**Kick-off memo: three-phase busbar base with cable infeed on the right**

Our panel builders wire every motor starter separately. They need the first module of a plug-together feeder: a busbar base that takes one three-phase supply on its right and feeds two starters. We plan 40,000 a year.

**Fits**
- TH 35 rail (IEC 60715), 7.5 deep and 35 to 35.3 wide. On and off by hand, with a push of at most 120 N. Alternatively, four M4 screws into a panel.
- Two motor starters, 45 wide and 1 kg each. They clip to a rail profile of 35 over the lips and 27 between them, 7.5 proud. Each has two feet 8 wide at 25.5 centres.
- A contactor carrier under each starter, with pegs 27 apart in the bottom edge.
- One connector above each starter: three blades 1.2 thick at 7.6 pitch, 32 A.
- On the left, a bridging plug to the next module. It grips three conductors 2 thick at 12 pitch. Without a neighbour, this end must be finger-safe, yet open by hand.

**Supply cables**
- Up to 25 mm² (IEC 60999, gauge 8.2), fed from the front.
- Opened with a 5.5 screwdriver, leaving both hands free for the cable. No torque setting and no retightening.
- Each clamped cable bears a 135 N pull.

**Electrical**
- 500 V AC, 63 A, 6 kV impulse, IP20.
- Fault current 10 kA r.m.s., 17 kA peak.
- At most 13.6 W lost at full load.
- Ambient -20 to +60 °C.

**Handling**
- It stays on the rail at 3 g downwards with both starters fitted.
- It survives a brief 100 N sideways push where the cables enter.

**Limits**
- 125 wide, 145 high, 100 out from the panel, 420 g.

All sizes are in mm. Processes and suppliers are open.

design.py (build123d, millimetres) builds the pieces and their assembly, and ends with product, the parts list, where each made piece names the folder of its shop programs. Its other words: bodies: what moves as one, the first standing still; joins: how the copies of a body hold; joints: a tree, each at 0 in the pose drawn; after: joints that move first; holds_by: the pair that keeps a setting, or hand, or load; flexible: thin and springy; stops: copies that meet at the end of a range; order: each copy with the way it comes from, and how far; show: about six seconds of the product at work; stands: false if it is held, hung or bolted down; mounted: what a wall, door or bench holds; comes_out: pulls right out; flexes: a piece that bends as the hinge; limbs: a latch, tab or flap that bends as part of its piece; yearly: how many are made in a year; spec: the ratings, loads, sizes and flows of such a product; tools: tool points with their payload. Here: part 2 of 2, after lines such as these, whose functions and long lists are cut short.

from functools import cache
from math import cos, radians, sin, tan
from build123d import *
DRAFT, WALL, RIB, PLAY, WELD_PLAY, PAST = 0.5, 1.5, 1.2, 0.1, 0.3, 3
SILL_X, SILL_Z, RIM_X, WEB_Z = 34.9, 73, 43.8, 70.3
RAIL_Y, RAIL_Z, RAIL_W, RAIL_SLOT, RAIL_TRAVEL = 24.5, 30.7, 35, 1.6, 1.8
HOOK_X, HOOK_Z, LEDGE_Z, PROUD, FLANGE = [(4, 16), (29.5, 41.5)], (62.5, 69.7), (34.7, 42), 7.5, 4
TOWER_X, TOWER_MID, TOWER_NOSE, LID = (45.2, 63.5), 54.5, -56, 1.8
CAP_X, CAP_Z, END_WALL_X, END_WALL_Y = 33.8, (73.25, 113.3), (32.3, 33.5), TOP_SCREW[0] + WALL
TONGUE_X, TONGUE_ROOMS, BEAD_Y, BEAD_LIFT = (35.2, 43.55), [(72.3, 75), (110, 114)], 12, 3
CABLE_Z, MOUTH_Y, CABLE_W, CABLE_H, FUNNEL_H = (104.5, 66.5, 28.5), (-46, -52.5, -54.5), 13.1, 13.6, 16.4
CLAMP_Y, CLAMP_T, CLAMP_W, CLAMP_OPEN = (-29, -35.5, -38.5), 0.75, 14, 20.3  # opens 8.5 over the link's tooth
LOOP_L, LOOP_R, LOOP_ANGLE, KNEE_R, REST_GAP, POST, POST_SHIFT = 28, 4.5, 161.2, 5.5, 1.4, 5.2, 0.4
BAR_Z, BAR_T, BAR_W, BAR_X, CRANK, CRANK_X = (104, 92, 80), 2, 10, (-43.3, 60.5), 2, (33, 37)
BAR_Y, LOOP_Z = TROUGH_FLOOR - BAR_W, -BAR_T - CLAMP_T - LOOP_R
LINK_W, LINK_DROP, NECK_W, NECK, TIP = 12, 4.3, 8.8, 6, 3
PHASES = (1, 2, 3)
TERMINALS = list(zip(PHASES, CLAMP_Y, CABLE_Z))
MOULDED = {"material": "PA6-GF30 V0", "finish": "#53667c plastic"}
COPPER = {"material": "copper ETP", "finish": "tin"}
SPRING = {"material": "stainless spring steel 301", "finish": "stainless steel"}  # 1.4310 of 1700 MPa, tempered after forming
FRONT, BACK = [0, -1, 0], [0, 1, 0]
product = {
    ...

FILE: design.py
    "pieces": {
        "Base": {"folder": "base", **MOULDED},
        "Bar cover": {"folder": "bar_cover", **MOULDED},
        "Tower": {"folder": "tower", **MOULDED},
        "Tower lid": {"folder": "tower_lid", **MOULDED},
        "End cover": {"folder": "end_cover", **MOULDED},
        "Busbar": {"folder": "busbar", **COPPER},
        **{f"Branch L{n}": {"folder": f"branch_l{n}", **COPPER} for n in PHASES},
        **{f"Link L{n}": {"folder": f"link_l{n}", **COPPER} for n in PHASES},
        "Contact leaf": {"folder": "contact_leaf", "material": "phosphor bronze", "finish": "tin", "flexible": True},
        "Clamp spring": {"folder": "clamp_spring", "flexible": True, **SPRING},
        "Inner spring": {"folder": "inner_spring", "flexible": True, **SPRING},
        "Rail spring": {"folder": "rail_spring", "flexible": True, **SPRING},
        "Screw": {"bought": "TAPPING 2.9x9.5", "finish": "zinc steel"},
    },
    "bodies": {"frame": ["Base-1"], "end cover": ["End cover-1"], **{f"spring L{n}": [f"Clamp spring-{n}"] for n in PHASES}},
    "joins": [
        *[[f"Branch L{n}-{k}", f"Busbar-{n}", "weld"] for n in PHASES for k in (1, 2)],  # laser weld along the fork
        *[[f"Link L{n}-1", f"Busbar-{n}", "weld"] for n in PHASES],  # laser weld round the lap
        *[[f"Contact leaf-{k + 1}", f"Branch L{k // 4 + 1}-{k // 2 % 2 + 1}", "weld"] for k in range(12)],  # resistance weld, tin on tin
        *[[f"Inner spring-{n}", f"Clamp spring-{n}", "weld"] for n in PHASES],  # one spot at the unstressed tips of the resting legs
        ["Rail spring-1", "Base-1", "snap"],  # the wire bows past two shelves and seats on them, in front of the middle lip
        ["Tower lid-1", "Base-1", "snap"],  # the pawl
        ["Tower-1", "Tower lid-1", "snap"],  # five barbs
    ],
    "joints": [
        {"name": "end cover", "type": "slide", "on": "frame", "moves": "end cover", "at": [-40, 0, BAR_Z[1]], "axis": FRONT,
         "range": [0, 30], "comes_out": True, "after": {"bead": BEAD_LIFT}, "holds_by": ["End cover-1", "Base-1"]},
        *[{"name": f"clamp L{n}", "type": "hinge", "on": "frame", "moves": f"spring L{n}", "at": [TOWER_MID, y + LOOP_L, z - LINK_DROP + LOOP_Z],
           "axis": [-1, 0, 0], "range": [0, CLAMP_OPEN], "flexes": f"Clamp spring-{n}"} for n, y, z in TERMINALS],
    ],
    "limbs": [
        {"name": "bead", "of": "End cover-1", "box": [[-RIM_X, WALL + PLAY, CAP_Z[0] - 1], [-CAP_X, BEAD_Y + 4, CAP_Z[0] + 2]],
         "at": [-40, WALL, CAP_Z[0] + RIB / 2], "axis": [1, 0, 0], "range": [0, BEAD_LIFT]},
    ],
    "stops": [
        {"joint": "end cover", "at": 0, "between": ["End cover-1", "Base-1"]},
        *[{"joint": f"clamp L{n}", "at": CLAMP_OPEN, "between": [f"Clamp spring-{n}", "Tower-1"]} for n in PHASES],
    ],
    "order": [
        {"put": ["Base-1"]},
        {"put": ["Rail spring-1"], "path": [[0, 0, -4], [0, 15, 0]]},
        *[{"group": f"springs L{n}", "steps": [
            {"put": [f"Clamp spring-{n}"]},
            {"put": [f"Inner spring-{n}"], "from": [1, 0, 0], "travel": 20}]} for n in PHASES],
        *[{"group": f"L{n}", "steps": [
            {"put": [f"Busbar-{n}"]},
            {"put": [f"Branch L{n}-1", f"Branch L{n}-2"], "from": FRONT, "travel": 15},
            {"put": [f"Link L{n}-1"], "from": [0, 0, -1], "travel": 15},
            {"put": [f"Contact leaf-{4 * n - k}" for k in (1, 3)], "from": [1, 0, 0], "travel": 10},
            {"put": [f"Contact leaf-{4 * n - k}" for k in (0, 2)], "from": [-1, 0, 0], "travel": 10},
            {"put": [f"@springs L{n}"], "from": FRONT, "travel": 35}]} for n in PHASES],
        {"group": "infeed", "steps": [  # the terminals are seated in the open tower, in sight, before the lid shuts it
            {"put": ["Tower-1"]},
            {"put": ["@L1", "@L2", "@L3"], "from": [-1, 0, 0], "travel": 35},
            {"put": ["Tower lid-1"], "path": [[-6.5, 0, 0], [0, -85, 0]]}]},
        {"put": ["@infeed"], "from": [tan(radians(DRAFT)), -1, 0], "travel": 45},  # along the base's drafted side
        {"put": ["Bar cover-1"], "from": FRONT, "travel": 80},
        {"put": ["Screw-1"], "from": FRONT, "travel": 50},
        {"put": ["Screw-2", "Screw-3"], "from": BACK, "travel": 25},
        {"put": ["End cover-1"], "from": FRONT, "travel": 40},
    ],
    "show": [
        *[{"move": {f"clamp L{n}": at}, "seconds": 0.5} for n in PHASES for at in (CLAMP_OPEN, 0)],
        {"move": {"bead": BEAD_LIFT}, "seconds": 0.2},
        *[{"move": {"end cover": at}, "seconds": 1.2} for at in (30, 0)],
        {"move": {"bead": 0}, "seconds": 0.2},
    ],
    "stands": False,
    "mounted": ["Base-1"],
    "spec": {
        "size": [110, 84, 129], "grams": 369,  # 87 deep with the rail
        # ka is r.m.s., with a peak of 17; watts_lost is the most allowed; ip holds with the end cover on
        "volts": 500, "amps": 63, "hz": 50, "ka": 10, "bil_kv": 6, "watts_lost": 13.6, "cooling": "AN", "ip": 20,
        "loads": [
            *[{"on": "Tower-1", "newtons": 135, "way": FRONT, "at": [TOWER_MID, y - TIP - 0.5, z - LINK_DROP]} for _, y, z in TERMINALS[::2]],  # pull test for 25 mm2, one cable at a time
            {"on": "Tower-1", "newtons": 100, "way": [1, 0, 0], "at": [TOWER_X[0], -50, CABLE_Z[1]]},  # a hand's brief push while the cables are bent
            {"on": "Base-1", "newtons": 60, "way": [0, 0, -1], "at": [sum(HOOK_X[0]) / 2, -PROUD, HOOK_Z[1]]},  # two starters at 3 g
        ],
        "mates": [
            ["Base-1", "DIN foot", [0, RAIL_Y, RAIL_Z + RAIL_W / 2], FRONT],
            ["Base-1", "DIN rail", [0, -PROUD, (LEDGE_Z[0] + HOOK_Z[1]) / 2], FRONT],  # only between the pockets' side walls
            ["Tower-1", "spring clamp 25 mm2"], ["Bar cover-1", "breaker connector"], *[[f"Busbar-{n}", "bridging plug"] for n in PHASES],
        ],
        "swap": {"pull": FRONT, "grip": "Base-1", "release": "Rail spring-1", "live": False, "tools": True},  # pressed down and swung out by hand; only the cables need a screwdriver
    },
}
